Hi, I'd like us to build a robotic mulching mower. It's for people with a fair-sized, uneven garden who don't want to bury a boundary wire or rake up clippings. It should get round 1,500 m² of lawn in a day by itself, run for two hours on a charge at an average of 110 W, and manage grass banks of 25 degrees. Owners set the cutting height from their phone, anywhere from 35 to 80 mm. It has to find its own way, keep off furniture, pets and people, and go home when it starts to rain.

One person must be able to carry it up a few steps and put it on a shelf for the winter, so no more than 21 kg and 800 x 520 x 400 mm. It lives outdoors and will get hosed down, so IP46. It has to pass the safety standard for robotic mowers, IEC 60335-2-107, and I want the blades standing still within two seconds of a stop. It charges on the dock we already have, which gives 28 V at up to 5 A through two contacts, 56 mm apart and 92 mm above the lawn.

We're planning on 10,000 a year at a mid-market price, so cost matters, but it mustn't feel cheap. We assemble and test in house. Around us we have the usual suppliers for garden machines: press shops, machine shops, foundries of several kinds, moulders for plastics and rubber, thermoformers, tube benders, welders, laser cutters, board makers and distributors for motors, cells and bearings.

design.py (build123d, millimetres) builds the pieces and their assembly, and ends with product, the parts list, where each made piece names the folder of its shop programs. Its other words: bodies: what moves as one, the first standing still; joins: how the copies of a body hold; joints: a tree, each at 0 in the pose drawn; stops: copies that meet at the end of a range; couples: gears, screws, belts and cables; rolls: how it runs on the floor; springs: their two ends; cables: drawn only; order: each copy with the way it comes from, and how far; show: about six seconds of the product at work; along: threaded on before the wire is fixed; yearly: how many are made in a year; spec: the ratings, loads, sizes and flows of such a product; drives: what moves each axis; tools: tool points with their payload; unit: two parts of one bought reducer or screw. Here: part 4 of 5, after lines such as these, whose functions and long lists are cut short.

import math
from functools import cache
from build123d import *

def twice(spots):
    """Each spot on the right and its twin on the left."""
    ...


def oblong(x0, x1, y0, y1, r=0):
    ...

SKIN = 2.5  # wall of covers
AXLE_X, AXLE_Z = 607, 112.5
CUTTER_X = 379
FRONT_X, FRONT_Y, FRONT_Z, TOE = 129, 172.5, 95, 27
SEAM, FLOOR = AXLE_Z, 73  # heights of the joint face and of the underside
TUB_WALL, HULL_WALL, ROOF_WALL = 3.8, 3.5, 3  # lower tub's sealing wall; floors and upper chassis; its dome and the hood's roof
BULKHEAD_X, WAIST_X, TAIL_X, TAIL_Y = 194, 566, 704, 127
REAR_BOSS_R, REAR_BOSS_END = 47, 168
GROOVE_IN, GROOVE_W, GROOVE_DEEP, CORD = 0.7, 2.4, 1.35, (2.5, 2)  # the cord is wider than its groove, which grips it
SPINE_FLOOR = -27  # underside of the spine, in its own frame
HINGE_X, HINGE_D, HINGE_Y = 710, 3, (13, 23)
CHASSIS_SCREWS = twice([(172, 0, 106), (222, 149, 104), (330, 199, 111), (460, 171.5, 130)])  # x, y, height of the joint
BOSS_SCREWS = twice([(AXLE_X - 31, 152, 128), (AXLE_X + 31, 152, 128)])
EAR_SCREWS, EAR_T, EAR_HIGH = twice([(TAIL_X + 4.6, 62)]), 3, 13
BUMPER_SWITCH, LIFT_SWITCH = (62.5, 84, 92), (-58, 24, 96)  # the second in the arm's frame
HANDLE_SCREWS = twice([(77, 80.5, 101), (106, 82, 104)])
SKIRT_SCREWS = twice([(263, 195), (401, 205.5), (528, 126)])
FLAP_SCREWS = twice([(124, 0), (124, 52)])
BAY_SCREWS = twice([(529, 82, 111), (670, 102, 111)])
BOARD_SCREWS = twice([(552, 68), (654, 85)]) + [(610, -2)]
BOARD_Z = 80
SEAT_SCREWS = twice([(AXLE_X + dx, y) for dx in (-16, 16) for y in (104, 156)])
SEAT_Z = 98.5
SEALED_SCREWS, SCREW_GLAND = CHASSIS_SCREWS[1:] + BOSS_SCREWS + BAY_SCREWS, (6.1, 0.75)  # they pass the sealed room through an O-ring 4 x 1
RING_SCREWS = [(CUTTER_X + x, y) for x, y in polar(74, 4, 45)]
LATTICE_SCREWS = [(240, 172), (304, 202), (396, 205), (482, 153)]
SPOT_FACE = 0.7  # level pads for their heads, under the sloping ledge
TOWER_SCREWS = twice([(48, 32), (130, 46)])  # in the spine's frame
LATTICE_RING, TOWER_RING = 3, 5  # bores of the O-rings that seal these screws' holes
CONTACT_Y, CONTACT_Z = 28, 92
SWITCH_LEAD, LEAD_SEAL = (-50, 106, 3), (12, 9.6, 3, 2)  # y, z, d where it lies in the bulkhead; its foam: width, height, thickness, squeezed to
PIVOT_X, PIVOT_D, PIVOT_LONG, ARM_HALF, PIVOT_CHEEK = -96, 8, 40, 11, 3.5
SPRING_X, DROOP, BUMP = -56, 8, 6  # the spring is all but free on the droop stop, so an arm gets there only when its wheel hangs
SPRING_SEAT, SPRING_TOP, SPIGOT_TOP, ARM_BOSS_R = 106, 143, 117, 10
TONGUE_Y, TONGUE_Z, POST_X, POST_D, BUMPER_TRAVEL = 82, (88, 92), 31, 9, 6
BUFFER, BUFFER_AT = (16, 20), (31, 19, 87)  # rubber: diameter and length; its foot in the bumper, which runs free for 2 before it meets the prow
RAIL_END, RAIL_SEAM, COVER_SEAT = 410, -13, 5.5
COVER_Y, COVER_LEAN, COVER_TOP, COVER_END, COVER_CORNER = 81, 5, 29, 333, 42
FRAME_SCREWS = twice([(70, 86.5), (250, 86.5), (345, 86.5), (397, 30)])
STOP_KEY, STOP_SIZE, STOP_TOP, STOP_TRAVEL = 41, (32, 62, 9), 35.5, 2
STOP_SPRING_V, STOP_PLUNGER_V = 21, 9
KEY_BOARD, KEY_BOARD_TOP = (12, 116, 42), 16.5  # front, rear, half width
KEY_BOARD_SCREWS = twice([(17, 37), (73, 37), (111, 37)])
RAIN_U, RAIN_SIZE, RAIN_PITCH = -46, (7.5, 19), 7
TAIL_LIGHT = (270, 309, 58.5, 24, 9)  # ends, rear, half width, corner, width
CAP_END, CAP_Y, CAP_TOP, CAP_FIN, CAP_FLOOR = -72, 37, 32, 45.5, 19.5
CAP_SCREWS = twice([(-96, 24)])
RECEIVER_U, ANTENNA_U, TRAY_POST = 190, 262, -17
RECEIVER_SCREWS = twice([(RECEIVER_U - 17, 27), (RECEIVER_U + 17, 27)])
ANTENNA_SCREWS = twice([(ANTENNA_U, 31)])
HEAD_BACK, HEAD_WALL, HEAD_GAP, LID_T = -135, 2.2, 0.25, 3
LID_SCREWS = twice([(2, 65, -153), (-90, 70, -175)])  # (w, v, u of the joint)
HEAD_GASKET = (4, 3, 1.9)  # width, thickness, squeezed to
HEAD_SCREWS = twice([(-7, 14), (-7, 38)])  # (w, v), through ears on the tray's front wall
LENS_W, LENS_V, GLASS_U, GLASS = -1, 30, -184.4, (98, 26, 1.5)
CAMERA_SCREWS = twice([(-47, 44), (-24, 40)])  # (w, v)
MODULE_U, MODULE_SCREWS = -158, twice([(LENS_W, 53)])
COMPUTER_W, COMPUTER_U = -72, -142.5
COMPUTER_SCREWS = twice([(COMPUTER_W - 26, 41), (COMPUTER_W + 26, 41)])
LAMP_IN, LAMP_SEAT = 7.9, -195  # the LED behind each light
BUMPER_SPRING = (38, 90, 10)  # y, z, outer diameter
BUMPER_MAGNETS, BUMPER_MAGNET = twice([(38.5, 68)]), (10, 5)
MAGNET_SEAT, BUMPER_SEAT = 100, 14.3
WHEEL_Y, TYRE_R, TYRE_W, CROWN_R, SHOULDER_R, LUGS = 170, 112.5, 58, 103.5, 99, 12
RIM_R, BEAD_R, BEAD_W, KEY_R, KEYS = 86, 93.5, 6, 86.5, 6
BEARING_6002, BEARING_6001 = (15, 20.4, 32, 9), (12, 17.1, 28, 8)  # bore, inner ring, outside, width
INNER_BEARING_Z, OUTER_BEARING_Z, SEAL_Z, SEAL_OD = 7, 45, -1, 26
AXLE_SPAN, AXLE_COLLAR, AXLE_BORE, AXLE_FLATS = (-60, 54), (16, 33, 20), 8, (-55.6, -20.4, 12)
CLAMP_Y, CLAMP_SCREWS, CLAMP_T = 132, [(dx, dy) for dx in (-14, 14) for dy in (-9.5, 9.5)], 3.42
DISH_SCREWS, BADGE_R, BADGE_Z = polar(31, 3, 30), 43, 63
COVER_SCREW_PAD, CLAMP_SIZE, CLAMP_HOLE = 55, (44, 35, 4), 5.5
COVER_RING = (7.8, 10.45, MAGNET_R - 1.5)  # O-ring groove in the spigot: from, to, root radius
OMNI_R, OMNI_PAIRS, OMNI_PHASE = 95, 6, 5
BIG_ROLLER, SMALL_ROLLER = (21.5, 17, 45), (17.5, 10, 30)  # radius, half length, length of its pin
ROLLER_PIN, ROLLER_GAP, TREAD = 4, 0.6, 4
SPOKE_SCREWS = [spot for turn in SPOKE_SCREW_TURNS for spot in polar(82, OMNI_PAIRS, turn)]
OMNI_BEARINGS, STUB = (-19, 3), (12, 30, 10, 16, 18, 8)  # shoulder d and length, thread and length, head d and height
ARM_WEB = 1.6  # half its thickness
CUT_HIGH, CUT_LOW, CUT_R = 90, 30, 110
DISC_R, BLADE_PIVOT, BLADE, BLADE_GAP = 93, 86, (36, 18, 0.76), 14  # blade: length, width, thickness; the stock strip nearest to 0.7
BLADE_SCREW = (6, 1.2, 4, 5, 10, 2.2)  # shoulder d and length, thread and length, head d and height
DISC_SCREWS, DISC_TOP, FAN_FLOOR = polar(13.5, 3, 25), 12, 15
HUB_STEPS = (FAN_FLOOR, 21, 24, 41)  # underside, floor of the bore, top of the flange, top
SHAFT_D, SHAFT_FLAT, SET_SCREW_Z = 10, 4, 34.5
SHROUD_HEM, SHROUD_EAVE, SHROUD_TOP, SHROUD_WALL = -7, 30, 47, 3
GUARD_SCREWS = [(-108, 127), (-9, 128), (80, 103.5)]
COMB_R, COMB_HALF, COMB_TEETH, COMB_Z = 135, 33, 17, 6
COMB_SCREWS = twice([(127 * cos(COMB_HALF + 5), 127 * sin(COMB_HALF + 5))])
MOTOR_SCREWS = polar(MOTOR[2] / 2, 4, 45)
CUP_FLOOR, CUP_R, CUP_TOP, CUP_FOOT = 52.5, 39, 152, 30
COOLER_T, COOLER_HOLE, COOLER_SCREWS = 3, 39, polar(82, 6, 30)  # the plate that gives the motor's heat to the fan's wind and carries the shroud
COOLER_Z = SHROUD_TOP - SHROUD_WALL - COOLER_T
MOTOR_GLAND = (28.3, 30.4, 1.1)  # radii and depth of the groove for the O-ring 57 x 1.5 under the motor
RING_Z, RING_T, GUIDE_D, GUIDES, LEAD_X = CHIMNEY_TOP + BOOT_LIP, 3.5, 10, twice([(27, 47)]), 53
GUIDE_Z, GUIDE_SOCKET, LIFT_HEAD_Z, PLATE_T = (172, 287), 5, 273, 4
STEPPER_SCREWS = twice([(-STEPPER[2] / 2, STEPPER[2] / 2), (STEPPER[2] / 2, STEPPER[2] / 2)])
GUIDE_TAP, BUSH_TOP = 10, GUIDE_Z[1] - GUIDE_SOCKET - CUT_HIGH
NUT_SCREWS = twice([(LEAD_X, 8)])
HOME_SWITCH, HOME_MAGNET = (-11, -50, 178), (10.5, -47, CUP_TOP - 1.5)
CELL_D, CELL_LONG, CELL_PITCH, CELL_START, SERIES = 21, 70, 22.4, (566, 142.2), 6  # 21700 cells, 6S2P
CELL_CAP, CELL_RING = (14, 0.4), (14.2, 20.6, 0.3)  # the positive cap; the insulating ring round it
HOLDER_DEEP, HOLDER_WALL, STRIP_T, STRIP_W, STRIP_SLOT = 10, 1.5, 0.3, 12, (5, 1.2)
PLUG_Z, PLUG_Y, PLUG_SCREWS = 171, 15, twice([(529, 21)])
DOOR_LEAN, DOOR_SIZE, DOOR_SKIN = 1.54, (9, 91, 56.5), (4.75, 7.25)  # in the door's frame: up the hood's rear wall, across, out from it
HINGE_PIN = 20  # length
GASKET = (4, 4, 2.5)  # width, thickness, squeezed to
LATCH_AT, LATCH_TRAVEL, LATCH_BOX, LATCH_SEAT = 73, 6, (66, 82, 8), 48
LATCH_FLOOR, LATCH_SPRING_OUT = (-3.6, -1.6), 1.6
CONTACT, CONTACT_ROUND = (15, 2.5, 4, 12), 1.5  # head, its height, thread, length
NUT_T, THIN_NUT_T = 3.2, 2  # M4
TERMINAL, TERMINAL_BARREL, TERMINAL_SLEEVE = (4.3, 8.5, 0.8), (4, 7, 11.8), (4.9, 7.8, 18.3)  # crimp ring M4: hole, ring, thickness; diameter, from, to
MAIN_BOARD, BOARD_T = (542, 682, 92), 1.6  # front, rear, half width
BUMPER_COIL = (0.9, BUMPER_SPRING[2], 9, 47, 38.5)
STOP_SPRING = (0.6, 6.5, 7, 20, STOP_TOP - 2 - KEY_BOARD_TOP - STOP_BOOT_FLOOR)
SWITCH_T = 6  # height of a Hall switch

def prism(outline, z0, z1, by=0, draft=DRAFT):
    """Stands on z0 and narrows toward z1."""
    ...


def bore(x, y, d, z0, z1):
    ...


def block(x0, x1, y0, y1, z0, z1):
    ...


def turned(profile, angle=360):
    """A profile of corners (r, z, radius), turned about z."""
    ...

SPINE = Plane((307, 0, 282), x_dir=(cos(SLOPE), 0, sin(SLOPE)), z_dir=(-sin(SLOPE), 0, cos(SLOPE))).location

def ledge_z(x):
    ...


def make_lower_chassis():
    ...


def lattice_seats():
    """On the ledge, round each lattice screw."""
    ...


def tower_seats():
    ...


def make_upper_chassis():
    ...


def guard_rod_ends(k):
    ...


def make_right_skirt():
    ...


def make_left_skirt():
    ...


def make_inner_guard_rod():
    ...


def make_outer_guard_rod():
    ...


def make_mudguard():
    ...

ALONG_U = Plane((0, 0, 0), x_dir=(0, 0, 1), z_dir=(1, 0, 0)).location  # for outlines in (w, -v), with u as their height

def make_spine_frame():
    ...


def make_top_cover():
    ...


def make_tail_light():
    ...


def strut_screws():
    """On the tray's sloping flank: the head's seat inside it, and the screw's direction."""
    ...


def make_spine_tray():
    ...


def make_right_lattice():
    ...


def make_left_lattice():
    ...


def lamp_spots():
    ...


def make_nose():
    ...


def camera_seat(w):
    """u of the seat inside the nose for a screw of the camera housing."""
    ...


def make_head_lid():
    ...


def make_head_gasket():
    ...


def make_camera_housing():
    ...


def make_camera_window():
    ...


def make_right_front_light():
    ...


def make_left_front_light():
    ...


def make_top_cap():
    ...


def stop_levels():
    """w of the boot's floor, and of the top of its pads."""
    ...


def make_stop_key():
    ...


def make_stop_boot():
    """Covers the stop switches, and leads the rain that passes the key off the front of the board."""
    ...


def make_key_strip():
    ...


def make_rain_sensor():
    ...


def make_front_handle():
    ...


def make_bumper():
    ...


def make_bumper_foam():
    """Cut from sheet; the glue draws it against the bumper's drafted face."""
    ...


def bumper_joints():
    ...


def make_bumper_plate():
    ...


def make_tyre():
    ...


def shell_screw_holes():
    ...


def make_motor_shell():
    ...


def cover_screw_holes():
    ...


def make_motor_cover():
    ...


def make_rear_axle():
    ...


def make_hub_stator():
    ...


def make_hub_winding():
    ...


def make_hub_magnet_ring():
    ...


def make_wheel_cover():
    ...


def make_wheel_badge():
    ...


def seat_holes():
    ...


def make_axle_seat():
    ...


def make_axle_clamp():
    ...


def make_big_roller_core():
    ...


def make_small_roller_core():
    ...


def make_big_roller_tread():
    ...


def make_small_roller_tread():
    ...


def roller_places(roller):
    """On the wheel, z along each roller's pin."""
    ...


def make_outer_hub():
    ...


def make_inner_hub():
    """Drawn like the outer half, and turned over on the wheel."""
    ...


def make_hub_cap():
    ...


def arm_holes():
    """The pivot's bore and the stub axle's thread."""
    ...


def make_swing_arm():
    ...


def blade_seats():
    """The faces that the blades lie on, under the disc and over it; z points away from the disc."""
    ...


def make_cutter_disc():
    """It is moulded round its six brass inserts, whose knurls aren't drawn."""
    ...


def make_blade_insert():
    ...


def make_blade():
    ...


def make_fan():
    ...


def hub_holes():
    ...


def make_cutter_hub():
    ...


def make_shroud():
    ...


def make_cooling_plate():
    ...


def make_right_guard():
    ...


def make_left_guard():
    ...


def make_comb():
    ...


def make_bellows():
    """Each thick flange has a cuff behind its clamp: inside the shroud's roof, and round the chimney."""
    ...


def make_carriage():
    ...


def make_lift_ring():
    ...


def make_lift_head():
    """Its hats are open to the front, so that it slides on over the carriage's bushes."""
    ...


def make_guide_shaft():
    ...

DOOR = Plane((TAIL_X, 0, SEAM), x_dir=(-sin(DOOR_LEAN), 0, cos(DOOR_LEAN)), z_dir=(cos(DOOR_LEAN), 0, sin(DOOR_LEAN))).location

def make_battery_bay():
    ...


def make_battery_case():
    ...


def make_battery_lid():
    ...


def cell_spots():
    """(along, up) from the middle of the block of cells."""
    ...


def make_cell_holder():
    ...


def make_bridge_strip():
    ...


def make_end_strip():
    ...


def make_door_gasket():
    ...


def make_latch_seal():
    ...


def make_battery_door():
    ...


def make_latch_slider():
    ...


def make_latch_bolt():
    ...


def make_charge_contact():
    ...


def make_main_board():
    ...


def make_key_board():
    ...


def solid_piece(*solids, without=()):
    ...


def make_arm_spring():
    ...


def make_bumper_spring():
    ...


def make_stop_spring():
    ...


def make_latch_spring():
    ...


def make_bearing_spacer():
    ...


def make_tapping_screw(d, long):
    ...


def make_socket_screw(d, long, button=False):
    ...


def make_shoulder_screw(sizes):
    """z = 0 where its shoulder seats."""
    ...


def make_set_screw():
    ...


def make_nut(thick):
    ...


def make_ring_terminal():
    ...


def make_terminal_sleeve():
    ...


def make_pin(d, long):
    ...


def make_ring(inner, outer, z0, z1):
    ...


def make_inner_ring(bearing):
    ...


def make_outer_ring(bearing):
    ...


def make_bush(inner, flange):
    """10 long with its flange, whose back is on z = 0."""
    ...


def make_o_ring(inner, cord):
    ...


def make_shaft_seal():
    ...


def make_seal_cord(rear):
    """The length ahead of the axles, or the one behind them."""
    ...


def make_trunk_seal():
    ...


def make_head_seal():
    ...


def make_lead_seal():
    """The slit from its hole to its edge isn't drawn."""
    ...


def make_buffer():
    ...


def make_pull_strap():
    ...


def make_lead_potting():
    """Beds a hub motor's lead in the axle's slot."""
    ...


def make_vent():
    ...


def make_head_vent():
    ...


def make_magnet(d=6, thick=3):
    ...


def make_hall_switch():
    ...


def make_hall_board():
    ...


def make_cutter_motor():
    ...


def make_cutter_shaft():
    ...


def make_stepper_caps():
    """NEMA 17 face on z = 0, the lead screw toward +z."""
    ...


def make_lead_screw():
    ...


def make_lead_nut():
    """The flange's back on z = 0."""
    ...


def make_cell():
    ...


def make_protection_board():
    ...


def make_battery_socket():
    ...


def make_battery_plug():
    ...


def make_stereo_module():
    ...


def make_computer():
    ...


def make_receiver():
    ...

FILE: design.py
def make_antenna():
    top = TRAY_POST + BOARD_T
    patches = [prism(oblong(ANTENNA_U - a, ANTENNA_U + a, -a, a, 3), top, top + high, 0, 0) for a, high in ((22, 6), (18, 10))]
    return solid_piece(bore(ANTENNA_U, 0, 70, TRAY_POST, top), *patches, without=[bore(u, v, 3.2, -30, 0) for u, v in ANTENNA_SCREWS])


def make_light_strip():
    return solid_piece(block(-4, 4, -50, 50, 0, 0.5), *[block(-1.75, 1.75, v - 1.4, v + 1.4, 0.5, 1.6) for v in range(-45, 46, 10)])

def make_led():
    return solid_piece(turned([(0, 0), (1.9, 0), (1.9, 1), (1.5, 1), (1.5, 5.2, 1.4), (0, 5.2)]), block(-1.5, -1, -0.25, 0.25, -4, 0), block(1, 1.5, -0.25, 0.25, -4, 0))


# ---------------------------------------------------------------- places

UP, DOWN, FLIP = (0, 0, 1), (0, 0, -1), Rot(180, 0, 0)
SIDES = (1, -1)  # right, then left
WHEELS = [Plane((AXLE_X, side * WHEEL_Y, AXLE_Z), x_dir=(-side, 0, 0), z_dir=(0, side, 0)).location for side in SIDES]
SEATS = [Pos(AXLE_X, side * CLAMP_Y, AXLE_Z) * Rot(0, 0, 90 - 90 * side) for side in SIDES]
ARMS = [Pos(FRONT_X, side * FRONT_Y, FRONT_Z) * Rot(0, 0, side * (90 + TOE)) * Rot(90, 0, 0) for side in SIDES]
PIVOTS = [arm * Pos(PIVOT_X, SEAM - FRONT_Z) for arm in ARMS]
OMNIS = [arm * Rot(0, 90, 0) * Rot(0, 0, OMNI_PHASE) for arm in ARMS]
BIG_ROLLERS, SMALL_ROLLERS = ([omni * place for omni in OMNIS for place in roller_places(roller)] for roller in (BIG_ROLLER, SMALL_ROLLER))
CUTTER, LIFT = Pos(CUTTER_X, 0, CUT_HIGH), Pos(CUTTER_X, 0)
BLADE_SEATS = [CUTTER * seat for seat in blade_seats()]
STEPPER_FACE = LIFT * Pos(LEAD_X, 0, LIFT_HEAD_Z) * FLIP
CELLS = Pos(CELL_START[0] + (SERIES - 1) / 2 * CELL_PITCH, 0, CELL_START[1] + CELL_PITCH / 2) * Rot(90, 0, 0)
CELL_FACES = [CELLS * turn * Pos(0, 0, CELL_LONG / 2) for turn in (Rot(0, 0, 0), FLIP)]
CELL_PLACES = [CELLS * Pos(x, y) * Rot(180 * (k // 2 % 2), 0, 0) for k, (x, y) in enumerate(cell_spots())]
SWITCHES = [Pos(x, y, z) * Rot(0, 0, -math.copysign(90, y)) for x, y, z in twice([BUMPER_SWITCH])]
SWITCHES += [arm * Rot(-90, 0, 0) * Pos(LIFT_SWITCH[0], side * LIFT_SWITCH[1], LIFT_SWITCH[2] - FRONT_Z) * Rot(0, 0, -90 * side) for arm, side in zip(ARMS, SIDES)]
SWITCHES += [LIFT * Pos(HOME_SWITCH)]
CONTACT_SEAT, CONTACT_NUT = TAIL_X + 0.5, TAIL_X - TUB_WALL - 0.27
TERMINALS = [Plane((CONTACT_NUT - NUT_T, side * CONTACT_Y, CONTACT_Z), x_dir=UP, z_dir=(-1, 0, 0)).location for side in SIDES]


def driven(at, way):
    """The place of a screw whose head bears at this point and whose shank points this way."""
    return Plane(at, z_dir=-Vector(way)).location


def aimed(start, end):
    return Plane(start, z_dir=Vector(end) - Vector(start)).location


def point(place, *at):
    return [round(c, 3) for c in (place * Pos(*at)).position]


def toward(place, *way):
    return [round(c, 6) for c in (place * Pos(*way)).position - place.position]


if __name__ == "__main__":
    tapping, socket_screw = make_tapping_screw, make_socket_screw
    tyre, motor_shell, motor_cover, rear_axle, wheel_cover, wheel_badge = make_tyre(), make_motor_shell(), make_motor_cover(), make_rear_axle(), make_wheel_cover(), make_wheel_badge()
    hub_stator, hub_winding, hall_board, hub_magnet_ring, shaft_seal = make_hub_stator(), make_hub_winding(), make_hall_board(), make_hub_magnet_ring(), make_shaft_seal()
    axle_seat, axle_clamp, swing_arm, arm_spring, bearing_spacer = make_axle_seat(), make_axle_clamp(), make_swing_arm(), make_arm_spring(), make_bearing_spacer()
    inner_hub, outer_hub, hub_cap = make_inner_hub(), make_outer_hub(), make_hub_cap()
    big_core, big_tread, small_core, small_tread = make_big_roller_core(), make_big_roller_tread(), make_small_roller_core(), make_small_roller_tread()
    blade, guide_shaft, inner_rod, outer_rod = make_blade(), make_guide_shaft(), make_inner_guard_rod(), make_outer_guard_rod()
    cell, cell_holder, bridge_strip, end_strip, charge_contact, nut = make_cell(), make_cell_holder(), make_bridge_strip(), make_end_strip(), make_charge_contact(), make_nut(NUT_T)
    bumper_spring, stop_spring, led = make_bumper_spring(), make_stop_spring(), make_led()
    ring_terminal, terminal_sleeve, thin_nut, lead_potting = make_ring_terminal(), make_terminal_sleeve(), make_nut(THIN_NUT_T), make_lead_potting()
    assembly = Compound(children=[
        Pos() * make_lower_chassis(),  # Lower chassis-1
        Pos() * make_upper_chassis(),  # Upper chassis-1
        Pos() * make_trunk_seal(),  # Trunk seal-1
        Pos() * make_vent(),  # Vent-1
        Pos() * make_seal_cord(False),  # Front seal cord-1
        Pos() * make_seal_cord(True),  # Rear seal cord-1
        Pos(BULKHEAD_X + GROOVE_IN + (GROOVE_W - LEAD_SEAL[2]) / 2, *SWITCH_LEAD[:2]) * Plane.YZ.location * make_lead_seal(),  # Lead seal-1
        *[driven((x, y, z - 3), UP) * tapping(3.5, 13) for x, y, z in CHASSIS_SCREWS + BOSS_SCREWS],  # Chassis screw
        *[driven((x, y, SEAM - EAR_T), UP) * tapping(2.9, 13) for x, y in EAR_SCREWS],  # Tail screw
        *[Pos(x, y, z - SCREW_GLAND[1] / 2) * make_o_ring(4, 1) for x, y, z in SEALED_SCREWS],  # Screw O-ring
        Pos() * make_right_skirt(),  # Right skirt-1
        Pos() * make_left_skirt(),  # Left skirt-1
        *[driven((x, y, FLOOR - 3), UP) * tapping(3.5, 13) for x, y in SKIRT_SCREWS],  # Skirt screw
        *[aimed(*[(x, side * y, z) for x, y, z in guard_rod_ends(0)]) * inner_rod for side in SIDES],  # Inner guard rod
        *[aimed(*[(x, side * y, z) for x, y, z in guard_rod_ends(1)]) * outer_rod for side in SIDES],  # Outer guard rod
        Pos() * make_mudguard(),  # Mudguard-1
        *[driven((x, y, FLOOR - 3), UP) * tapping(3.5, 13) for x, y in FLAP_SCREWS],  # Mudguard screw
        Pos() * make_front_handle(),  # Front handle-1
        *[driven((x, y, z - 3), UP) * tapping(3.5, 13) for x, y, z in HANDLE_SCREWS],  # Handle screw
        Pos() * make_bumper(),  # Bumper-1
        Pos() * make_bumper_foam(),  # Bumper foam-1
        Pos() * make_bumper_plate(),  # Bumper plate-1
        *[driven((x, y, z - 3), UP) * tapping(3.5, 13) for x, y, z in bumper_joints()],  # Bumper screw
        *[driven((BUMPER_SEAT, side * BUMPER_SPRING[0], BUMPER_SPRING[1]), (-1, 0, 0)) * bumper_spring for side in SIDES],  # Bumper spring
        *[driven(at, (-1, 0, 0)) * make_buffer() for at in twice([BUFFER_AT])],  # Buffer
        *[Pos(x, y, MAGNET_SEAT - BUMPER_MAGNET[1]) * make_magnet(*BUMPER_MAGNET) for x, y in BUMPER_MAGNETS],  # Bumper magnet
        *[place * make_hall_switch() for place in SWITCHES],  # Hall switch
        *[place * Pos(0, 0, SWITCH_T) * tapping(2.9, 13) for place in SWITCHES],  # Switch screw
        Pos() * make_right_lattice(),  # Right lattice-1
        Pos() * make_left_lattice(),  # Left lattice-1
        *[driven((x, y, ledge_z(x) - HULL_WALL - SPOT_FACE), UP) * tapping(2.9, 13) for x, y in twice(LATTICE_SCREWS)],  # Lattice screw
        *[seat * Pos(0, 0, -SCREW_GLAND[1] / 2) * make_o_ring(LATTICE_RING, 1) for seat in lattice_seats()],  # Lattice O-ring
        *[SPINE * driven(at, way) * tapping(2.9, 9.5) for at, way in strut_screws()],  # Strut screw
        SPINE * make_spine_frame(),  # Spine frame-1
        SPINE * make_spine_tray(),  # Spine tray-1
        *[SPINE * driven((u, v, RAIL_SEAM - 5), UP) * tapping(3.5, 13) for u, v in FRAME_SCREWS],  # Frame screw
        *[SPINE * driven((u, v, SPINE_FLOOR - HULL_WALL), UP) * tapping(3.5, 13) for u, v in TOWER_SCREWS],  # Tower screw
        *[seat * Pos(0, 0, -SCREW_GLAND[1] / 2) * make_o_ring(TOWER_RING, 1) for seat in tower_seats()],  # Tower O-ring
        SPINE * make_top_cover(),  # Top cover-1
        SPINE * make_tail_light(),  # Tail light-1
        SPINE * Pos(TAIL_LIGHT[1] - 2.75, 0, 12) * make_light_strip(),  # Light strip-1
        SPINE * make_top_cap(),  # Top cap-1
        *[SPINE * driven((u, v, CAP_FLOOR - SKIN), UP) * tapping(2.9, 9.5) for u, v in CAP_SCREWS],  # Cap screw
        SPINE * make_stop_key(),  # Stop key-1
        *[SPINE * Pos(STOP_KEY, side * STOP_SPRING_V, stop_levels()[0]) * stop_spring for side in SIDES],  # Stop spring
        SPINE * make_stop_boot(),  # Stop boot-1
        SPINE * make_key_strip(),  # Key strip-1
        SPINE * Pos(0, 0, KEY_BOARD_TOP - BOARD_T) * make_key_board(),  # Key board-1
        *[SPINE * driven((u, v, KEY_BOARD_TOP - BOARD_T), UP) * tapping(2.9, 9.5) for u, v in KEY_BOARD_SCREWS],  # Key board screw
        SPINE * make_rain_sensor(),  # Rain sensor-1
        *[SPINE * Pos(RAIN_U, side * RAIN_PITCH / 2, COVER_TOP - 9) * make_pin(2.5, 10) for side in SIDES],  # Rain pin
        SPINE * make_receiver(),  # RTK receiver-1
        SPINE * make_antenna(),  # Satellite antenna-1
        *[SPINE * Pos(u, v, TRAY_POST + BOARD_T) * tapping(2.9, 9.5) for u, v in RECEIVER_SCREWS + ANTENNA_SCREWS],  # Receiver screw
        SPINE * make_nose(),  # Nose-1
        SPINE * make_head_lid(),  # Head lid-1
        SPINE * ALONG_U * Pos(0, 0, HEAD_BACK - HEAD_GASKET[1]) * make_head_gasket(),  # Head gasket-1
        SPINE * make_head_seal(),  # Head seal-1
        SPINE * make_head_vent(),  # Head vent-1
        *[SPINE * driven((u + SCREW_GLAND[1] / 2, v, w), (-1, 0, 0)) * make_o_ring(4, 1) for w, v, u in LID_SCREWS],  # Lid O-ring
        *[SPINE * driven((u + 3, v, w), (-1, 0, 0)) * tapping(3.5, 13) for w, v, u in LID_SCREWS],  # Lid screw
        *[SPINE * driven((HEAD_BACK + LID_T + SKIN, v, w), (-1, 0, 0)) * tapping(3.5, 13) for w, v in HEAD_SCREWS],  # Head screw
        SPINE * make_camera_housing(),  # Camera housing-1
        *[SPINE * driven((camera_seat(w), v, w), (-1, 0, 0)) * tapping(2.9, 13) for w, v in CAMERA_SCREWS],  # Camera screw
        SPINE * Pos(GLASS_U, 0, LENS_W) * ALONG_U * make_camera_window(),  # Camera window-1
        SPINE * make_stereo_module(),  # Stereo camera-1
        *[SPINE * driven((MODULE_U + 2, v, w), (-1, 0, 0)) * tapping(2.9, 9.5) for w, v in MODULE_SCREWS],  # Module screw
        SPINE * make_computer(),  # Vision computer-1
        *[SPINE * driven((COMPUTER_U - BOARD_T, v, w), (1, 0, 0)) * tapping(2.9, 9.5) for w, v in COMPUTER_SCREWS],  # Computer screw
        SPINE * make_right_front_light(),  # Right front light-1
        SPINE * make_left_front_light(),  # Left front light-1
        *[SPINE * driven((LAMP_SEAT + 1, v, w), (1, 0, 0)) * led for w, v in lamp_spots()],  # Front LED
        *[Pos(AXLE_X, side * (WHEEL_Y + TYRE_W / 2), AXLE_Z) * Rot(-90, 0, 0) * tyre for side in SIDES],  # Tyre
        *[wheel * motor_shell for wheel in WHEELS],  # Motor shell
        *[wheel * motor_cover for wheel in WHEELS],  # Motor cover
        *[wheel * Pos(0, 0, sum(COVER_RING[:2]) / 2) * make_o_ring(160, 2) for wheel in WHEELS],  # Motor O-ring
        *[wheel * driven(at, way) * socket_screw(4, 10, True) for wheel in WHEELS for at, way, _, _ in cover_screw_holes()],  # Motor cover screw
        *[wheel * hub_magnet_ring for wheel in WHEELS],  # Hub rotor
        *[wheel * hub_stator for wheel in WHEELS],  # Hub stator
        *[wheel * hub_winding for wheel in WHEELS],  # Hub winding
        *[wheel * hall_board for wheel in WHEELS],  # Hub Hall board
        *[wheel * rear_axle for wheel in WHEELS],  # Rear axle
        *[wheel * lead_potting for wheel in WHEELS],  # Lead potting
        *[wheel * Pos(0, 0, z) * make_inner_ring(BEARING_6002) for wheel in WHEELS for z in (INNER_BEARING_Z, OUTER_BEARING_Z)],  # Hub bearing inner
        *[wheel * Pos(0, 0, z) * make_outer_ring(BEARING_6002) for wheel in WHEELS for z in (INNER_BEARING_Z, OUTER_BEARING_Z)],  # Hub bearing outer
        *[wheel * Pos(0, 0, SEAL_Z) * shaft_seal for wheel in WHEELS],  # Shaft seal
        *[wheel * wheel_cover for wheel in WHEELS],  # Wheel cover
        *[wheel * Pos(x, y, COVER_SCREW_PAD + 2.5) * tapping(3.5, 9.5) for wheel in WHEELS for x, y in DISH_SCREWS],  # Wheel cover screw
        *[wheel * Pos(0, 0, BADGE_Z) * wheel_badge for wheel in WHEELS],  # Wheel badge
        *[wheel * Pos(0, 0, REAR_BOSS_END - WHEEL_Y - GROOVE_IN - GROOVE_W / 2) * make_o_ring(15, 2) for wheel in WHEELS],  # Axle O-ring
        *[seat * axle_seat for seat in SEATS],  # Axle seat
        *[Pos(x, y, SEAT_Z + 3.5) * tapping(4.2, 16) for x, y in SEAT_SCREWS],  # Seat screw
        *[seat * Pos(0, 0, AXLE_FLATS[2] / 2) * axle_clamp for seat in SEATS],  # Axle clamp
        *[seat * Pos(x, y, AXLE_FLATS[2] / 2 + CLAMP_T) * socket_screw(5, 12) for seat in SEATS for x, y in CLAMP_SCREWS],  # Clamp screw
        *[arm * swing_arm for arm in ARMS],  # Swing arm
        *[pivot * turn * Pos(0, 0, ARM_HALF) * make_bush(PIVOT_D, 15) for pivot in PIVOTS for turn in (Pos(), FLIP)],  # Arm bush
        *[pivot * Pos(0, 0, -PIVOT_LONG / 2) * make_pin(PIVOT_D, PIVOT_LONG) for pivot in PIVOTS],  # Pivot pin
        *[arm * Pos(SPRING_X, SPRING_SEAT - FRONT_Z) * Rot(-90, 0, 0) * arm_spring for arm in ARMS],  # Arm spring
        *[arm * Rot(90 + 90 * side, 0, 0) * Pos(LIFT_SWITCH[0], -side, ARM_WEB) * make_magnet() for arm, side in zip(ARMS, SIDES)],  # Arm magnet
        *[omni * Pos(0, 0, OMNI_BEARINGS[0]) * make_shoulder_screw(STUB) for omni in OMNIS],  # Stub axle
        *[omni * Pos(0, 0, z) * make_inner_ring(BEARING_6001) for omni in OMNIS for z in OMNI_BEARINGS],  # Front bearing inner
        *[omni * Pos(0, 0, z) * make_outer_ring(BEARING_6001) for omni in OMNIS for z in OMNI_BEARINGS],  # Front bearing outer
        *[omni * Pos(0, 0, OMNI_BEARINGS[0] + BEARING_6001[3]) * bearing_spacer for omni in OMNIS],  # Bearing spacer
        *[omni * FLIP * inner_hub for omni in OMNIS],  # Inner hub
        *[omni * outer_hub for omni in OMNIS],  # Outer hub
        *[omni * FLIP * Pos(x, y, 3.5) * tapping(2.9, 9.5) for omni in OMNIS for x, y in SPOKE_SCREWS],  # Spoke screw
        *[omni * hub_cap for omni in OMNIS],  # Hub cap
        *[place * big_core for place in BIG_ROLLERS],  # Big roller core
        *[place * big_tread for place in BIG_ROLLERS],  # Big roller tread
        *[place * Pos(0, 0, -BIG_ROLLER[2] / 2) * make_pin(ROLLER_PIN, BIG_ROLLER[2]) for place in BIG_ROLLERS],  # Big roller pin
        *[place * small_core for place in SMALL_ROLLERS],  # Small roller core
        *[place * small_tread for place in SMALL_ROLLERS],  # Small roller tread
        *[place * Pos(0, 0, -SMALL_ROLLER[2] / 2) * make_pin(ROLLER_PIN, SMALL_ROLLER[2]) for place in SMALL_ROLLERS],  # Small roller pin
        LIFT * make_lift_ring(),  # Lift ring-1
        *[Pos(x, y, RING_Z + RING_T) * tapping(3.5, 16) for x, y in RING_SCREWS],  # Ring screw
        *[LIFT * Pos(x, y, GUIDE_Z[0]) * guide_shaft for x, y in GUIDES],  # Guide shaft
        *[LIFT * driven((x, y, z), way) * socket_screw(5, 10, True) for z, way in ((GUIDE_Z[0] - 3, UP), (GUIDE_Z[1] + 3, DOWN)) for x, y in GUIDES],  # Guide screw
        LIFT * make_lift_head(),  # Lift head-1
        STEPPER_FACE * make_stepper_caps(),  # Lift motor-1
        STEPPER_FACE * make_lead_screw(),  # Lead screw-1
        CUTTER * Pos(LEAD_X, 0, CUP_TOP - PLATE_T) * FLIP * make_lead_nut(),  # Lead nut-1
        *[STEPPER_FACE * Pos(x, y, PLATE_T) * socket_screw(3, 8) for x, y in STEPPER_SCREWS],  # Lift motor screw
        *[CUTTER * driven((x, y, CUP_TOP - PLATE_T - 3.5), UP) * tapping(2.9, 9.5) for x, y in NUT_SCREWS],  # Nut screw
        CUTTER * make_carriage(),  # Carriage-1
        *[CUTTER * driven((x, y, z), way) * make_bush(GUIDE_D, 18) for z, way in ((CUP_TOP - PLATE_T, UP), (BUSH_TOP, DOWN)) for x, y in GUIDES],  # Guide bush
        CUTTER * Pos(HOME_MAGNET) * make_magnet(),  # Home magnet-1
        CUTTER * make_bellows(),  # Bellows-1
        CUTTER * make_cutter_motor(),  # Cutter motor-1
        CUTTER * make_cutter_shaft(),  # Cutter shaft-1
        CUTTER * Pos(0, 0, CUP_FLOOR - MOTOR_GLAND[2] / 2) * make_o_ring(57, 1.5),  # Cutter O-ring-1
        CUTTER * make_shroud(),  # Shroud-1
        CUTTER * Pos(0, 0, COOLER_Z) * make_cooling_plate(),  # Cooling plate-1
        *[CUTTER * driven((x, y, COOLER_Z), UP) * tapping(3.5, 13) for x, y in COOLER_SCREWS],  # Plate screw
        *[CUTTER * driven((x, y, COOLER_Z), UP) * socket_screw(4, 20) for x, y in MOTOR_SCREWS],  # Cutter motor screw
        CUTTER * make_right_guard(),  # Right guard-1
        CUTTER * make_left_guard(),  # Left guard-1
        *[CUTTER * driven((x, y, SHROUD_HEM - 3), UP) * tapping(3.5, 13) for x, y in twice(GUARD_SCREWS)],  # Guard screw
        CUTTER * make_comb(),  # Comb-1
        *[CUTTER * driven((x, y, COMB_Z), UP) * tapping(3.5, 13) for x, y in COMB_SCREWS],  # Comb screw
        CUTTER * make_cutter_hub(),  # Cutter hub-1
        CUTTER * driven((0, SHAFT_FLAT + 6, SET_SCREW_Z), (0, -1, 0)) * make_set_screw(),  # Hub set screw-1
        CUTTER * driven((0, 0, FAN_FLOOR), UP) * socket_screw(4, 12, True),  # Shaft screw-1
        CUTTER * make_fan(),  # Fan-1
        CUTTER * make_cutter_disc(),  # Cutter disc-1
        *[CUTTER * driven((x, y, DISC_TOP - 3), UP) * socket_screw(4, 12, True) for x, y in DISC_SCREWS],  # Disc screw
        *[seat * make_blade_insert() for seat in BLADE_SEATS],  # Blade insert
        *[seat * make_shoulder_screw(BLADE_SCREW) for seat in BLADE_SEATS],  # Blade screw
        *[seat * Pos(0, 0, (BLADE_SCREW[1] - BLADE[2]) / 2) * blade for seat in BLADE_SEATS],  # Blade
        Pos(0, 0, BOARD_Z) * make_main_board(),  # Main board-1
        *[Pos(x, y, BOARD_Z + BOARD_T) * tapping(2.9, 9.5) for x, y in BOARD_SCREWS],  # Board screw
        *[driven((CONTACT_SEAT, side * CONTACT_Y, CONTACT_Z), (-1, 0, 0)) * charge_contact for side in SIDES],  # Charge contact
        *[driven((CONTACT_SEAT, side * CONTACT_Y, CONTACT_Z), (1, 0, 0)) * make_ring(4, 14, 0, 1) for side in SIDES],  # Contact seal
        *[driven((CONTACT_NUT, side * CONTACT_Y, CONTACT_Z), (1, 0, 0)) * nut for side in SIDES],  # Contact nut
        *[place * ring_terminal for place in TERMINALS],  # Ring terminal
        *[place * terminal_sleeve for place in TERMINALS],  # Terminal sleeve
        *[place * Pos(0, 0, TERMINAL[2]) * thin_nut for place in TERMINALS],  # Terminal nut
        Pos() * make_battery_bay(),  # Battery bay-1
        *[driven((x, y, z - 3), UP) * tapping(3.5, 13) for x, y, z in BAY_SCREWS],  # Bay screw
        Pos() * make_battery_plug(),  # Battery plug-1
        *[Pos(x, y, PLUG_Z + 2.5) * tapping(2.9, 9.5) for x, y in PLUG_SCREWS],  # Plug screw
        Pos() * make_battery_case(),  # Battery case-1
        Pos() * make_battery_lid(),  # Battery lid-1
        Pos() * make_pull_strap(),  # Pull strap-1
        Pos() * make_battery_socket(),  # Battery socket-1
        *[face * FLIP * cell_holder for face in CELL_FACES],  # Cell holder
        *[place * cell for place in CELL_PLACES],  # Cell
        *[place * Pos(0, 0, CELL_LONG / 2 - CELL_CAP[1]) * make_ring(*CELL_RING[:2], 0, CELL_RING[2]) for place in CELL_PLACES],  # Cell ring
        *[CELL_FACES[k % 2] * Pos((k - 2) * CELL_PITCH, 0) * bridge_strip for k in range(SERIES - 1)],  # Bridge strip
        *[CELL_FACES[1] * Pos(end * (SERIES - 1) / 2 * CELL_PITCH, 0) * end_strip for end in SIDES],  # End strip
        Pos(CELLS.position.X, 0, CELL_START[1] + CELL_PITCH + CELL_D / 2 + HOLDER_WALL) * make_protection_board(),  # Protection board-1
        DOOR * make_battery_door(),  # Battery door-1
        *[driven((HINGE_X, side * HINGE_Y[1], SEAM), (0, side, 0)) * make_pin(HINGE_D, HINGE_PIN) for side in SIDES],  # Hinge pin
        DOOR * Pos(0, 0, GASKET[2] - GASKET[1]) * make_door_gasket(),  # Door gasket-1
        DOOR * Pos(0, 0, DOOR_SKIN[1]) * make_latch_seal(),  # Latch seal-1
        DOOR * make_latch_slider(),  # Latch slider-1
        DOOR * make_latch_bolt(),  # Latch bolt-1
        DOOR * driven((LATCH_AT, 0, LATCH_FLOOR[0]), UP) * tapping(2.9, 9.5),  # Latch screw-1
        DOOR * driven((LATCH_SEAT, 0, LATCH_SPRING_OUT), (-1, 0, 0)) * make_latch_spring(),  # Latch spring-1
    ])


# ---------------------------------------------------------------- the product

GRAPHITE, BLACK, RUBBER = "#3f3f45 plastic", "#2b2b2f plastic", "#38383d rubber"


def copies(name, first, last=None):
    """Copies 1 to first, or first to last."""
    return [f"{name}-{k}" for k in (range(first, last + 1) if last else range(1, first + 1))]


def share(name, each, side):
    """The copies of the right (1) or left (2) wheel."""
    return copies(name, each * (side - 1) + 1, each * side)


def made(material, finish, *names, **words):
    return {name: dict(folder=name.lower().replace(" ", "_"), material=material, finish=finish, **words) for name in names}


def bought(what, *names, **words):
    return {name: dict(bought=what, **words) for name in names}


def thread(male, d, pitch, start, end):
    return {"male": male, "d": d, "pitch": pitch, "from": list(start), "to": list(end)}


def tapped(holes):
    return [thread(False, d, PITCH[d], at, Vector(at) + Vector(way) * deep) for at, way, d, deep in holes]


PITCH = {3: 0.5, 4: 0.7, 5: 0.8, 10: 1.5}
HUB_MOTOR = "frameless outer-rotor hub motor 163 x 24, 24 V 60 W, 6 Nm, with 3 Hall sensors"
CUTTER_MOTOR = "brushless motor 70 x 62, 24 V 300 W 3000 rpm, sealed, with Hall sensors and thermistor"
LIFT_MOTOR = "NEMA 17 stepper motor 1 A with a Tr8 x 2 lead screw as its shaft, 100 long, and its flange nut"
RING_TERMINAL = "crimp ring terminal M4, blue, 1.5-2.5 mm2"
CONNECTOR = "blade battery connector, 5 poles, 60 A"

# Screws in metal threads have a locking patch that isn't drawn
pieces = {
    **made("PP-GF30", "#36363b plastic", "Lower chassis", "Upper chassis"),

    **made("PP-GF30", BLACK, "Battery bay", "Shroud", "Right guard", "Left guard", "Comb", "Right skirt", "Left skirt"),
    **made("ASA", GRAPHITE, "Right lattice", "Left lattice", "Spine frame", "Spine tray", "Front handle", "Bumper", "Bumper plate", "Battery door", "Hub cap"),
    **made("ASA", "#a9a49d plastic", "Top cover"),
    **made("ASA", "#333338 plastic", "Top cap", "Wheel cover", "Rain sensor"),
    **made("PC-ABS", "#333338 plastic", "Nose", "Head lid", "Camera housing"),
    **made("PC", "#d4d4d8 plastic", "Tail light", "Right front light", "Left front light"),
    **made("PC", "#d9504f plastic", "Stop key"),
    **made("PC", "#222226 plastic", "Wheel badge"),
    **made("silicone", "#d4d4d8 rubber", "Key strip", "Stop boot"),
    **made("PC-ABS V0", BLACK, "Battery case", "Battery lid", "Cell holder"),
    **made("acetal (POM)", BLACK, "Latch slider", "Latch bolt"),
    **made("PA6-GF30", "#333338 plastic", "Inner hub", "Outer hub", "Big roller core", "Small roller core"),
    **made("PA6-GF30", BLACK, "Lift head", "Fan", "Cutter disc"),
    **made("TPU", "#45454b rubber", "Big roller tread", "Small roller tread", "Mudguard"),
    **made("rubber NR", RUBBER, "Tyre"),
    **made("foam", "black foam", "Door gasket", "Latch seal", "Head gasket", "Lead seal", "Bumper foam"),
    **made("aluminium A380", "#333338 paint", "Motor cover"),
    **made("aluminium A380", "aluminium", "Carriage", "Lift ring"),
    **made("aluminium 5052-H32", "black anodised aluminium", "Cooling plate"),
    **made("aluminium A380", "aluminium", "Motor shell", threads=tapped(shell_screw_holes())),
    **made("aluminium A380", "aluminium", "Axle seat", threads=tapped(seat_holes())),
    **made("aluminium A380", "aluminium", "Swing arm", threads=tapped(arm_holes()[1:])),
    **made("aluminium 6061-T6", "aluminium", "Cutter hub", threads=tapped(hub_holes())),
    **made("aluminium 6061-T6", "aluminium", "Bearing spacer"),
    **made("stainless steel 303", "stainless steel", "Rear axle"),
    **made("aluminium 6061-T6", "black anodised aluminium", "Inner guard rod", "Outer guard rod"),
    **made("structural steel S355", "zinc steel", "Axle clamp"),
    **made("stainless steel 420", "stainless steel", "Blade"),
    **made("copper", "copper", "Bridge strip", "End strip"),
    **made("brass C260", "nickel", "Charge contact", threads=[thread(True, 4, PITCH[4], (0, 0, -1), (0, 0, -CONTACT[3]))]),
    **made("spring steel", "zinc steel", "Arm spring"),
    **made("stainless steel 304", "stainless steel", "Bumper spring", "Stop spring", "Latch spring"),
    **made("FR4", "green", "Main board", "Key board"),
    **bought("TAPPING 3.5x13", *[f"{job} screw" for job in ("Chassis", "Skirt", "Mudguard", "Handle", "Bumper", "Frame", "Tower", "Plate", "Lid", "Head", "Guard", "Comb", "Bay")], finish="stainless steel"),
    **bought("TAPPING 2.9x9.5", *[f"{job} screw" for job in ("Strut", "Cap", "Key board", "Receiver", "Module", "Computer", "Spoke", "Nut", "Board", "Plug", "Latch")], finish="stainless steel"),
    **bought("TAPPING 2.9x13", "Switch screw", "Camera screw", "Lattice screw", "Tail screw", finish="stainless steel"),
    **bought("TAPPING 3.5x9.5", "Wheel cover screw"),
    **bought("TAPPING 3.5x16", "Ring screw"),
    **bought("TAPPING 4.2x16", "Seat screw"),
    **bought("ISO7380 M4x10", "Motor cover screw", finish="stainless steel"),
    **bought("ISO7380 M4x12", "Shaft screw", "Disc screw", finish="stainless steel"),
    **bought("ISO7380 M5x10", "Guide screw"),
    **bought("ISO4762 M3x8", "Lift motor screw"),
    **bought("ISO4762 M4x20", "Cutter motor screw", finish="stainless steel"),
    **bought("ISO4762 M5x12", "Clamp screw"),
    **bought("ISO4026 M5x6", "Hub set screw", finish="stainless steel"),
    **bought("ISO4032 M4", "Contact nut", finish="brass"),
    **bought("ISO4035 M4", "Terminal nut", finish="brass"),
    **bought(RING_TERMINAL, "Ring terminal", material="copper, tinned", finish="tin", grams=0.74),
    **bought(RING_TERMINAL, "Terminal sleeve", material="pvc", finish="blue plastic", grams=0.09),
    **bought("INSERT M4x6", "Blade insert"),
    **bought("ISO2338 8x40", "Pivot pin", finish="stainless steel"),
    **bought("grooved pin 3 x 20, half-length grooves, ISO 8745", "Hinge pin", material="stainless steel", finish="stainless steel", grams=1.1),  # its grooves aren't drawn
    **bought("ISO2338 4x45", "Big roller pin", finish="stainless steel"),
    **bought("ISO2338 4x30", "Small roller pin", finish="stainless steel"),
    **bought("ISO2338 2.5x10", "Rain pin", finish="stainless steel"),
    **bought("sealed ball bearing 6002-2RS, 15 x 32 x 9", "Hub bearing inner", material="bearing steel", finish="steel", grams=10),
    **bought("sealed ball bearing 6002-2RS, 15 x 32 x 9", "Hub bearing outer", material="bearing steel", finish="steel", grams=20),
    **bought("sealed ball bearing 6001-2RS, 12 x 28 x 8, stainless", "Front bearing inner", material="stainless steel", finish="steel", grams=7),
    **bought("sealed ball bearing 6001-2RS, 12 x 28 x 8, stainless", "Front bearing outer", material="stainless steel", finish="steel", grams=15),
    **bought("ORING 160x2", "Motor O-ring"),
    **bought("ORING 15x2", "Axle O-ring"),
    **bought("ORING 57x1.5", "Cutter O-ring"),
    **bought("ORING 3x1", "Lattice O-ring"),
    **bought("ORING 4x1", "Screw O-ring", "Lid O-ring"),
    **bought("ORING 5x1", "Tower O-ring"),
    **bought("MAGNET 10x5", "Bumper magnet"),
    **bought("MAGNET 6x3", "Arm magnet", "Home magnet"),
    **bought("LED 3", "Front LED"),
    **bought("shoulder screw 12 x 30, M10, ISO 7379, 12.9", "Stub axle", material="alloy steel", finish="zinc steel", grams=50, threads=[thread(True, 10, PITCH[10], (0, 0, 0), (0, 0, -STUB[3]))]),
    **bought("mower blade shoulder screw M4 x 5, shoulder 6 x 1.2", "Blade screw", material="stainless steel", finish="stainless steel", grams=2, threads=[thread(True, 4, PITCH[4], (0, 0, 0), (0, 0, -BLADE_SCREW[3]))]),
    **bought("ground guide shaft 10 x 115, both ends tapped M5", "Guide shaft", material="stainless steel", finish="stainless steel", grams=67,
             threads=tapped([((0, 0, 0), UP, 5, GUIDE_TAP), ((0, 0, GUIDE_Z[1] - GUIDE_Z[0]), DOWN, 5, GUIDE_TAP)])),
    **bought("flanged plain bush 8 x 10 x 10, flange 15, plastic", "Arm bush", material="plastic", finish="grey plastic", grams=0.6),
    **bought("flanged plain bush 10 x 12 x 10, flange 18, plastic", "Guide bush", material="plastic", finish="grey plastic", grams=0.7),
    **bought("rotary shaft seal 15 x 26 x 7, type A, nbr", "Shaft seal", material="rubber NBR", finish="black rubber", grams=4),
    **bought("EPDM sponge cord 2.5 x 2", "Front seal cord", "Rear seal cord", material="rubber EPDM", finish="black rubber", grams=3),
    **bought("slit cable sealing insert 23 x 5, for a 5 mm cable, EPDM", "Trunk seal", material="rubber EPDM", finish="black rubber", grams=2.5),
    **bought("slit three-hole cable sealing insert 15 x 5, EPDM", "Head seal", material="rubber EPDM", finish="black rubber", grams=0.9),
    **bought("self-adhesive cylindrical rubber buffer 16 x 20, 70 Shore A", "Buffer", material="rubber NR", finish="black rubber", grams=4.6),
    **bought("polyester webbing 12 x 1, 120 long", "Pull strap", material="webbing", finish="black fabric", grams=1),
    **bought("self-adhesive insulating ring for 21700 cells, fish paper 0.3", "Cell ring", material="paper", finish="#4f7a5c plastic", grams=0.06),
    **bought("soft polyurethane potting resin, 0.3 g", "Lead potting", material="resin", finish="black rubber", grams=0.3),
    **bought("weldable vent membrane 19, ePTFE on a PP backing, IP67", "Vent", material="PP", finish="white plastic", grams=0.1),
    **bought("self-adhesive vent membrane 12, ePTFE on a polyester backing, IP67", "Head vent", material="PET", finish="white plastic", grams=0.05),
    **bought("EPDM sealing washer 4 x 14 x 1", "Contact seal", material="rubber EPDM", finish="black rubber", grams=0.2),
    **bought("EPDM round bellows 116 x 88, 2.6 flanges with cuffs, 28 to 90 long", "Bellows", material="rubber EPDM", finish="black rubber", grams=58),
    **bought(HUB_MOTOR, "Hub stator", material="laminated steel", finish="steel", grams=760),
    **bought(HUB_MOTOR, "Hub winding", material="copper", finish="copper", grams=270),
    **bought(HUB_MOTOR, "Hub Hall board", material="FR4", finish="green plastic", grams=2),
    **bought(HUB_MOTOR, "Hub rotor", material="steel", finish="nickel", grams=560),
    **bought(CUTTER_MOTOR, "Cutter motor", material="aluminium", finish="black paint", grams=1060, threads=tapped([((x, y, CUP_FLOOR), UP, 4, 10) for x, y in MOTOR_SCREWS])),
    **bought(CUTTER_MOTOR, "Cutter shaft", material="stainless steel", finish="stainless steel", grams=35, threads=tapped([((0, 0, HUB_STEPS[1]), UP, 4, 9)])),
    **bought(LIFT_MOTOR, "Lift motor", material="laminated steel", finish="black paint", grams=214, threads=tapped([((x, y, 0), DOWN, 3, 4.5) for x, y in STEPPER_SCREWS])),
    **bought(LIFT_MOTOR, "Lead screw", material="stainless steel 304", finish="rolled steel", grams=35),
    **bought(LIFT_MOTOR, "Lead nut", material="brass", finish="brass", grams=14),
    **bought("sealed Hall switch 5 V 5 mA, threshold programmable from 3 mT, flange mount", "Hall switch", material="plastic", finish="black plastic", grams=2),
    **bought("lithium-ion cell 21700, 3.65 V 5 Ah, 25 A, 45 A peak", "Cell", material="steel", finish="#5b8f6c plastic", grams=69),
    **bought("6S 60 A battery protection board with balancer, fuse and thermistor", "Protection board", material="FR4", finish="green plastic", grams=45),
    **bought(CONNECTOR + ", socket", "Battery socket", material="plastic", finish="black plastic", grams=8),
    **bought(CONNECTOR + ", plug", "Battery plug", material="plastic", finish="black plastic", grams=10),
    **bought("stereo camera module 140 degrees, 60 baseline, 5 V 1 W", "Stereo camera", material="aluminium", finish="black paint", grams=35),
    **bought("vision computer module with 4G, Wi-Fi, Bluetooth, inertial unit and heat sink, 5 V 6 W", "Vision computer", material="aluminium", finish="aluminium", grams=115),
    **bought("RTK satellite receiver module 5 V 0.7 W, lacquered", "RTK receiver", material="FR4", finish="green plastic", grams=15),
    **bought("dual-band satellite patch antenna on a 70 ground plate", "Satellite antenna", material="ceramic", finish="#c9bfa6 plastic", grams=75),
    **bought("self-adhesive LED strip 100 x 8, 5 V 0.5 W", "Light strip", material="plastic", finish="white plastic", grams=2),
    **bought("cover glass 98 x 26 x 1.5", "Camera window", material="glass", finish="clear", grams=9),
}

bodies = {"chassis": []}
joints, stops, springs, drives, wheel_steps, arm_steps = [], [], [], [], [], []
joins = [
    ["Tail light-1", "Top cover-1", "glue"], ["Rain sensor-1", "Top cover-1", "glue"], ["Light strip-1", "Spine tray-1", "glue"], ["Camera window-1", "Camera housing-1", "glue"],
    ["Right front light-1", "Nose-1", "glue"], ["Left front light-1", "Nose-1", "glue"],  # on adhesive tape, and peeled off to lift the cover
    ["Top cover-1", "Spine tray-1", "snap"], ["Head gasket-1", "Head lid-1", "glue"], ["Head seal-1", "Head lid-1", "press"], ["Head vent-1", "Head lid-1", "glue"], ["Pull strap-1", "Battery lid-1", "linked"],
    *[[buffer, "Bumper-1", "glue"] for buffer in copies("Buffer", 2)], ["Bumper foam-1", "Bumper-1", "glue"],
    *[[f"Cell ring-{k}", f"Cell-{k}", "glue"] for k in range(1, 2 * SERIES + 1)],
    ["Home magnet-1", "Carriage-1", "glue"], ["Door gasket-1", "Battery door-1", "glue"],
    ["Battery lid-1", "Battery case-1", "weld"], ["Battery socket-1", "Battery case-1", "glue"], ["Latch seal-1", "Battery door-1", "glue"],
    ["Key strip-1", "Top cover-1", "press"], ["Trunk seal-1", "Upper chassis-1", "press"], ["Vent-1", "Upper chassis-1", "weld"],
    ["Camera housing-1", "Nose-1", "glue"],  # a bead of sealant; its four screws hold it
    *[["Cutter disc-1", insert, "overmould"] for insert in copies("Blade insert", 6)],
    *[[bush, "Carriage-1", "press"] for bush in copies("Guide bush", 4)],
    *[[cell, holder, "glue"] for cell in copies("Cell", 2 * SERIES) for holder in copies("Cell holder", 2)],
    *[[f"Bridge strip-{k + 1}", cell, "weld"] for k in range(SERIES - 1) for cell in copies("Cell", 2 * k + 1, 2 * k + 4)],  # the two cells of a pair lie in parallel
    *[[f"End strip-{k}", cell, "weld"] for k, first in ((1, 2 * SERIES - 1), (2, 1)) for cell in copies("Cell", first, first + 1)],
]


def hinge(name, on, place, way=UP, **words):
    joints.append(dict(name=name, type="hinge", on=on, moves=name, at=point(place, 0, 0, 0), axis=toward(place, *way), **words))


def slide(name, on, place, way, travel, **words):
    joints.append(dict(name=name, type="slide", on=on, moves=name, at=point(place, 0, 0, 0), axis=toward(place, *way), range=travel, **words))


def stop(joint, at, *between):
    stops.append(dict(joint=joint, at=at, between=list(between)))


def spring(copy, fixed, start, moving, end):
    springs.append({"copy": copy, "from": [fixed, start], "to": [moving, end]})


def put(names, way=None, travel=None, **words):
    names = [names] if isinstance(names, str) else names
    return {"put": names, **({"from": list(way), "travel": travel} if way else {}), **words}


def group(name, *steps):
    return {"group": name, "steps": list(steps)}


for n, (hand, side) in enumerate(zip(("right", "left"), SIDES), 1):
    wheel, arm, omni, pivot = WHEELS[n - 1], ARMS[n - 1], OMNIS[n - 1], PIVOTS[n - 1]
    inner, outer = 2 * n - 1, 2 * n  # the two bearings of a wheel
    out, back = (0, side, 0), (0, -side, 0)

    # Rear wheel: direct drive, 1:1
    bodies[f"{hand} wheel"] = [f"{name}-{n}" for name in ("Tyre", "Motor shell", "Motor cover", "Motor O-ring", "Hub rotor", "Shaft seal", "Wheel cover", "Wheel badge")]
    bodies[f"{hand} wheel"] += share("Hub bearing outer", 2, n) + share("Motor cover screw", KEYS, n) + share("Wheel cover screw", len(DISH_SCREWS), n)
    hinge(f"{hand} wheel", "chassis", Pos(wheel.position), (0, -1, 0))
    drives.append(dict(joint=f"{hand} wheel", by=[f"Hub stator-{n}", f"Hub rotor-{n}"], rated=6, peak=14, speed=89 * 6))
    joins += [[f"Hub rotor-{n}", f"Motor shell-{n}", "glue"], [f"Wheel badge-{n}", f"Wheel cover-{n}", "glue"], [f"Shaft seal-{n}", f"Motor cover-{n}", "press"], [f"Lead potting-{n}", f"Rear axle-{n}", "glue"]]
    joins += [[f"Hub bearing outer-{k}", f"{seat}-{n}", "press"] for k, seat in ((inner, "Motor cover"), (outer, "Motor shell"))]
    wheel_steps += [
        group(f"{hand} stator", put(f"Rear axle-{n}"), put([f"Hub {part}-{n}" for part in ("stator", "winding", "Hall board")], out, 50), put(f"Lead potting-{n}", in_place="poured")),
        group(f"{hand} motor cover", put(f"Motor cover-{n}"), put([f"Hub bearing inner-{inner}", f"Hub bearing outer-{inner}"], out, 20), put(f"Motor O-ring-{n}", in_place="opened")),  # the O-ring is stretched over the spigot
        group(f"{hand} hub motor", put(f"Motor shell-{n}"), put([f"Hub bearing inner-{outer}", f"Hub bearing outer-{outer}"], back, 55), put(f"Hub rotor-{n}", back, 45), put(f"@{hand} stator", back, 60),  # a press holds the axle on centre against the magnets
              put(f"Tyre-{n}", out, 65), put(f"@{hand} motor cover", back, 85), put(share("Motor cover screw", KEYS, n), back, 20), put(f"Shaft seal-{n}", back, 70), put(f"Wheel cover-{n}", out, 20),
              put(share("Wheel cover screw", len(DISH_SCREWS), n), out, 20), put(f"Wheel badge-{n}", out, 10), put(f"Axle O-ring-{n}", back, 65)),
    ]

    # Front wheel on its sprung arm
    along, sideways = toward(omni, *UP), toward(pivot, *UP)
    inward = [-c for c in along]
    bodies[f"{hand} arm"] = [f"{name}-{n}" for name in ("Swing arm", "Arm magnet", "Stub axle", "Bearing spacer")] + share("Arm bush", 2, n) + share("Front bearing inner", 2, n)
    bodies[f"{hand} front wheel"] = [f"{name}-{n}" for name in ("Inner hub", "Outer hub", "Hub cap")] + share("Front bearing outer", 2, n) + share("Spoke screw", len(SPOKE_SCREWS), n)
    hinge(f"{hand} arm", "chassis", pivot, range=[-DROOP, BUMP], lifted=True)  # it also works on the lawn, over bumps and hollows
    hinge(f"{hand} front wheel", f"{hand} arm", omni, (0, 0, -side))
    stop(f"{hand} arm", -DROOP, f"Swing arm-{n}", "Lower chassis-1")
    stop(f"{hand} arm", BUMP, f"Swing arm-{n}", "Upper chassis-1")
    spring(f"Arm spring-{n}", "chassis", point(arm, SPRING_X, SPRING_TOP - FRONT_Z, 0), f"{hand} arm", point(arm, SPRING_X, SPRING_SEAT - FRONT_Z, 0))
    joins += [[f"Arm magnet-{n}", f"Swing arm-{n}", "glue"], [f"Hub cap-{n}", f"Outer hub-{n}", "snap"], *[[bush, f"Swing arm-{n}", "press"] for bush in share("Arm bush", 2, n)]]
    joins += [[f"Front bearing outer-{k}", f"{hub} hub-{n}", "glue"] for k, hub in ((inner, "Inner"), (outer, "Outer"))]
    laid = []
    for size, places in (("Big", BIG_ROLLERS), ("Small", SMALL_ROLLERS)):
        for k in range(OMNI_PAIRS * (n - 1) + 1, OMNI_PAIRS * n + 1):
            name, core, tread, axle = f"{size.lower()} roller {k}", f"{size} roller core-{k}", f"{size} roller tread-{k}", f"{size} roller pin-{k}"
            bodies[name] = [core, tread]
            bodies[f"{hand} front wheel"].append(axle)
            hinge(name, f"{hand} front wheel", places[k - 1])
            joins.append([tread, core, "overmould"])
            arm_steps.append(group(name, put(core), put(tread, toward(places[k - 1], *UP), 40), put(axle, toward(places[k - 1], *UP), 50)))  # the tread comes from its mould on the core
            laid.append(put(f"@{name}", along, 60))
    arm_steps += [
        group(f"{hand} omni wheel", put(f"Inner hub-{n}"), put([f"Front bearing inner-{inner}", f"Front bearing outer-{inner}"], inward, 25), *laid, put(f"Outer hub-{n}", along, 30),
              put(share("Spoke screw", len(SPOKE_SCREWS), n), inward, 35), put(f"Bearing spacer-{n}", along, 40), put([f"Front bearing inner-{outer}", f"Front bearing outer-{outer}"], along, 25)),
        group(f"{hand} suspension", put(f"Swing arm-{n}"), put(f"Arm bush-{inner}", sideways, 15), put(f"Arm bush-{outer}", [-c for c in sideways], 15), put(f"Pivot pin-{n}", sideways, 45),
              put(f"Arm magnet-{n}", [-side * c for c in sideways], 15)),
    ]
    joins += [[f"Bumper magnet-{n}", "Bumper-1", "glue"], [f"Rain pin-{n}", "Rain sensor-1", "glue"], [f"Front LED-{n}", "Nose-1", "glue"], [f"Hinge pin-{n}", "Battery door-1", "press"], [f"Protection board-1", f"Cell holder-{n}", "glue"], [f"Cell holder-{n}", "Battery case-1", "glue"]]
    spring(f"Bumper spring-{n}", "chassis", [BUMPER_SEAT + BUMPER_COIL[4], side * BUMPER_SPRING[0], BUMPER_SPRING[1]], "bumper", [BUMPER_SEAT, side * BUMPER_SPRING[0], BUMPER_SPRING[1]])
    spring(f"Stop spring-{n}", "chassis", point(SPINE, STOP_KEY, side * STOP_SPRING_V, stop_levels()[0]), "stop key", point(SPINE, STOP_KEY, side * STOP_SPRING_V, stop_levels()[0] + STOP_SPRING[4]))

# Lift and cutter: the Tr8 x 2 screw locks itself
bodies["lift"] = ["Carriage-1", "Lead nut-1", "Home magnet-1", "Cutter motor-1", "Cutter O-ring-1", "Shroud-1", "Cooling plate-1", "Right guard-1", "Left guard-1", "Comb-1"]
bodies["lift"] += copies("Nut screw", 2) + copies("Guide bush", 4) + copies("Cutter motor screw", 4) + copies("Plate screw", len(COOLER_SCREWS)) + copies("Guard screw", 6) + copies("Comb screw", 2)
bodies["lead screw"] = ["Lead screw-1"]
bodies["cutter"] = ["Cutter shaft-1", "Cutter hub-1", "Hub set screw-1", "Shaft screw-1", "Fan-1", "Cutter disc-1"] + copies("Disc screw", 3) + copies("Blade insert", 6) + copies("Blade screw", 6)
slide("lift", "chassis", CUTTER, UP, [CUT_LOW - CUT_HIGH, 0])
hinge("lead screw", "chassis", STEPPER_FACE, DOWN)
hinge("cutter", "lift", CUTTER, DOWN)  # clockwise from above: the fan lifts the grass, and the drag tightens the shaft screw
stop("lift", 0, "Guide bush-3", "Lift head-1")
stop("lift", CUT_LOW - CUT_HIGH, "Guide bush-1", "Lift ring-1")
spring("Bellows-1", "chassis", [CUTTER_X, 0, RING_Z], "lift", point(CUTTER, 0, 0, SHROUD_TOP))
drives += [dict(joint="lift", by=["Lift motor-1", "Lead screw-1"], rated=100, peak=120, speed=5), dict(joint="cutter", by=["Cutter motor-1", "Cutter shaft-1"], rated=0.95, peak=2.4, speed=3000 * 6)]
for k, seat in enumerate(BLADE_SEATS, 1):
    bodies[f"blade {k}"] = [f"Blade-{k}"]
    hinge(f"blade {k}", "cutter", seat)

# Bumper, stop key, battery and its door.  The Hall switches are taught at the end of the line: the bumper's at 1 mm of its travel, an arm's 1 degree above its droop stop.
bodies["bumper"] = ["Bumper-1", "Bumper plate-1", "Bumper foam-1"] + copies("Bumper screw", len(bumper_joints())) + copies("Bumper magnet", 2) + copies("Buffer", 2)
bodies["stop key"] = ["Stop key-1"]
bodies["door"] = ["Battery door-1", "Door gasket-1", "Latch seal-1", "Latch spring-1"] + copies("Hinge pin", 2)
bodies["latch"] = ["Latch slider-1", "Latch bolt-1", "Latch screw-1"]
bodies["battery"] = ["Battery case-1", "Battery lid-1", "Pull strap-1", "Battery socket-1", "Protection board-1"] + copies("Cell holder", 2) + copies("Cell", 2 * SERIES) + copies("Cell ring", 2 * SERIES)
bodies["battery"] += copies("Bridge strip", SERIES - 1) + copies("End strip", 2)
STOP_TRIP = 1.4  # the stop switches click here; the silicone pads take up the rest of the key's travel
DOOR_OPEN = 185.2  # it hangs down, and swings on until it meets the charge contacts
slide("bumper", "chassis", Pos(POST_X, 0, TONGUE_Z[0]), (1, 0, 0), [0, BUMPER_TRAVEL])
slide("stop key", "chassis", SPINE * Pos(STOP_KEY, 0, STOP_TOP), DOWN, [0, STOP_TRAVEL])
hinge("door", "chassis", Pos(HINGE_X, 0, SEAM), (0, 1, 0), range=[0, DOOR_OPEN], after={"latch": LATCH_TRAVEL}, holds_by=["Latch bolt-1", "Upper chassis-1"])
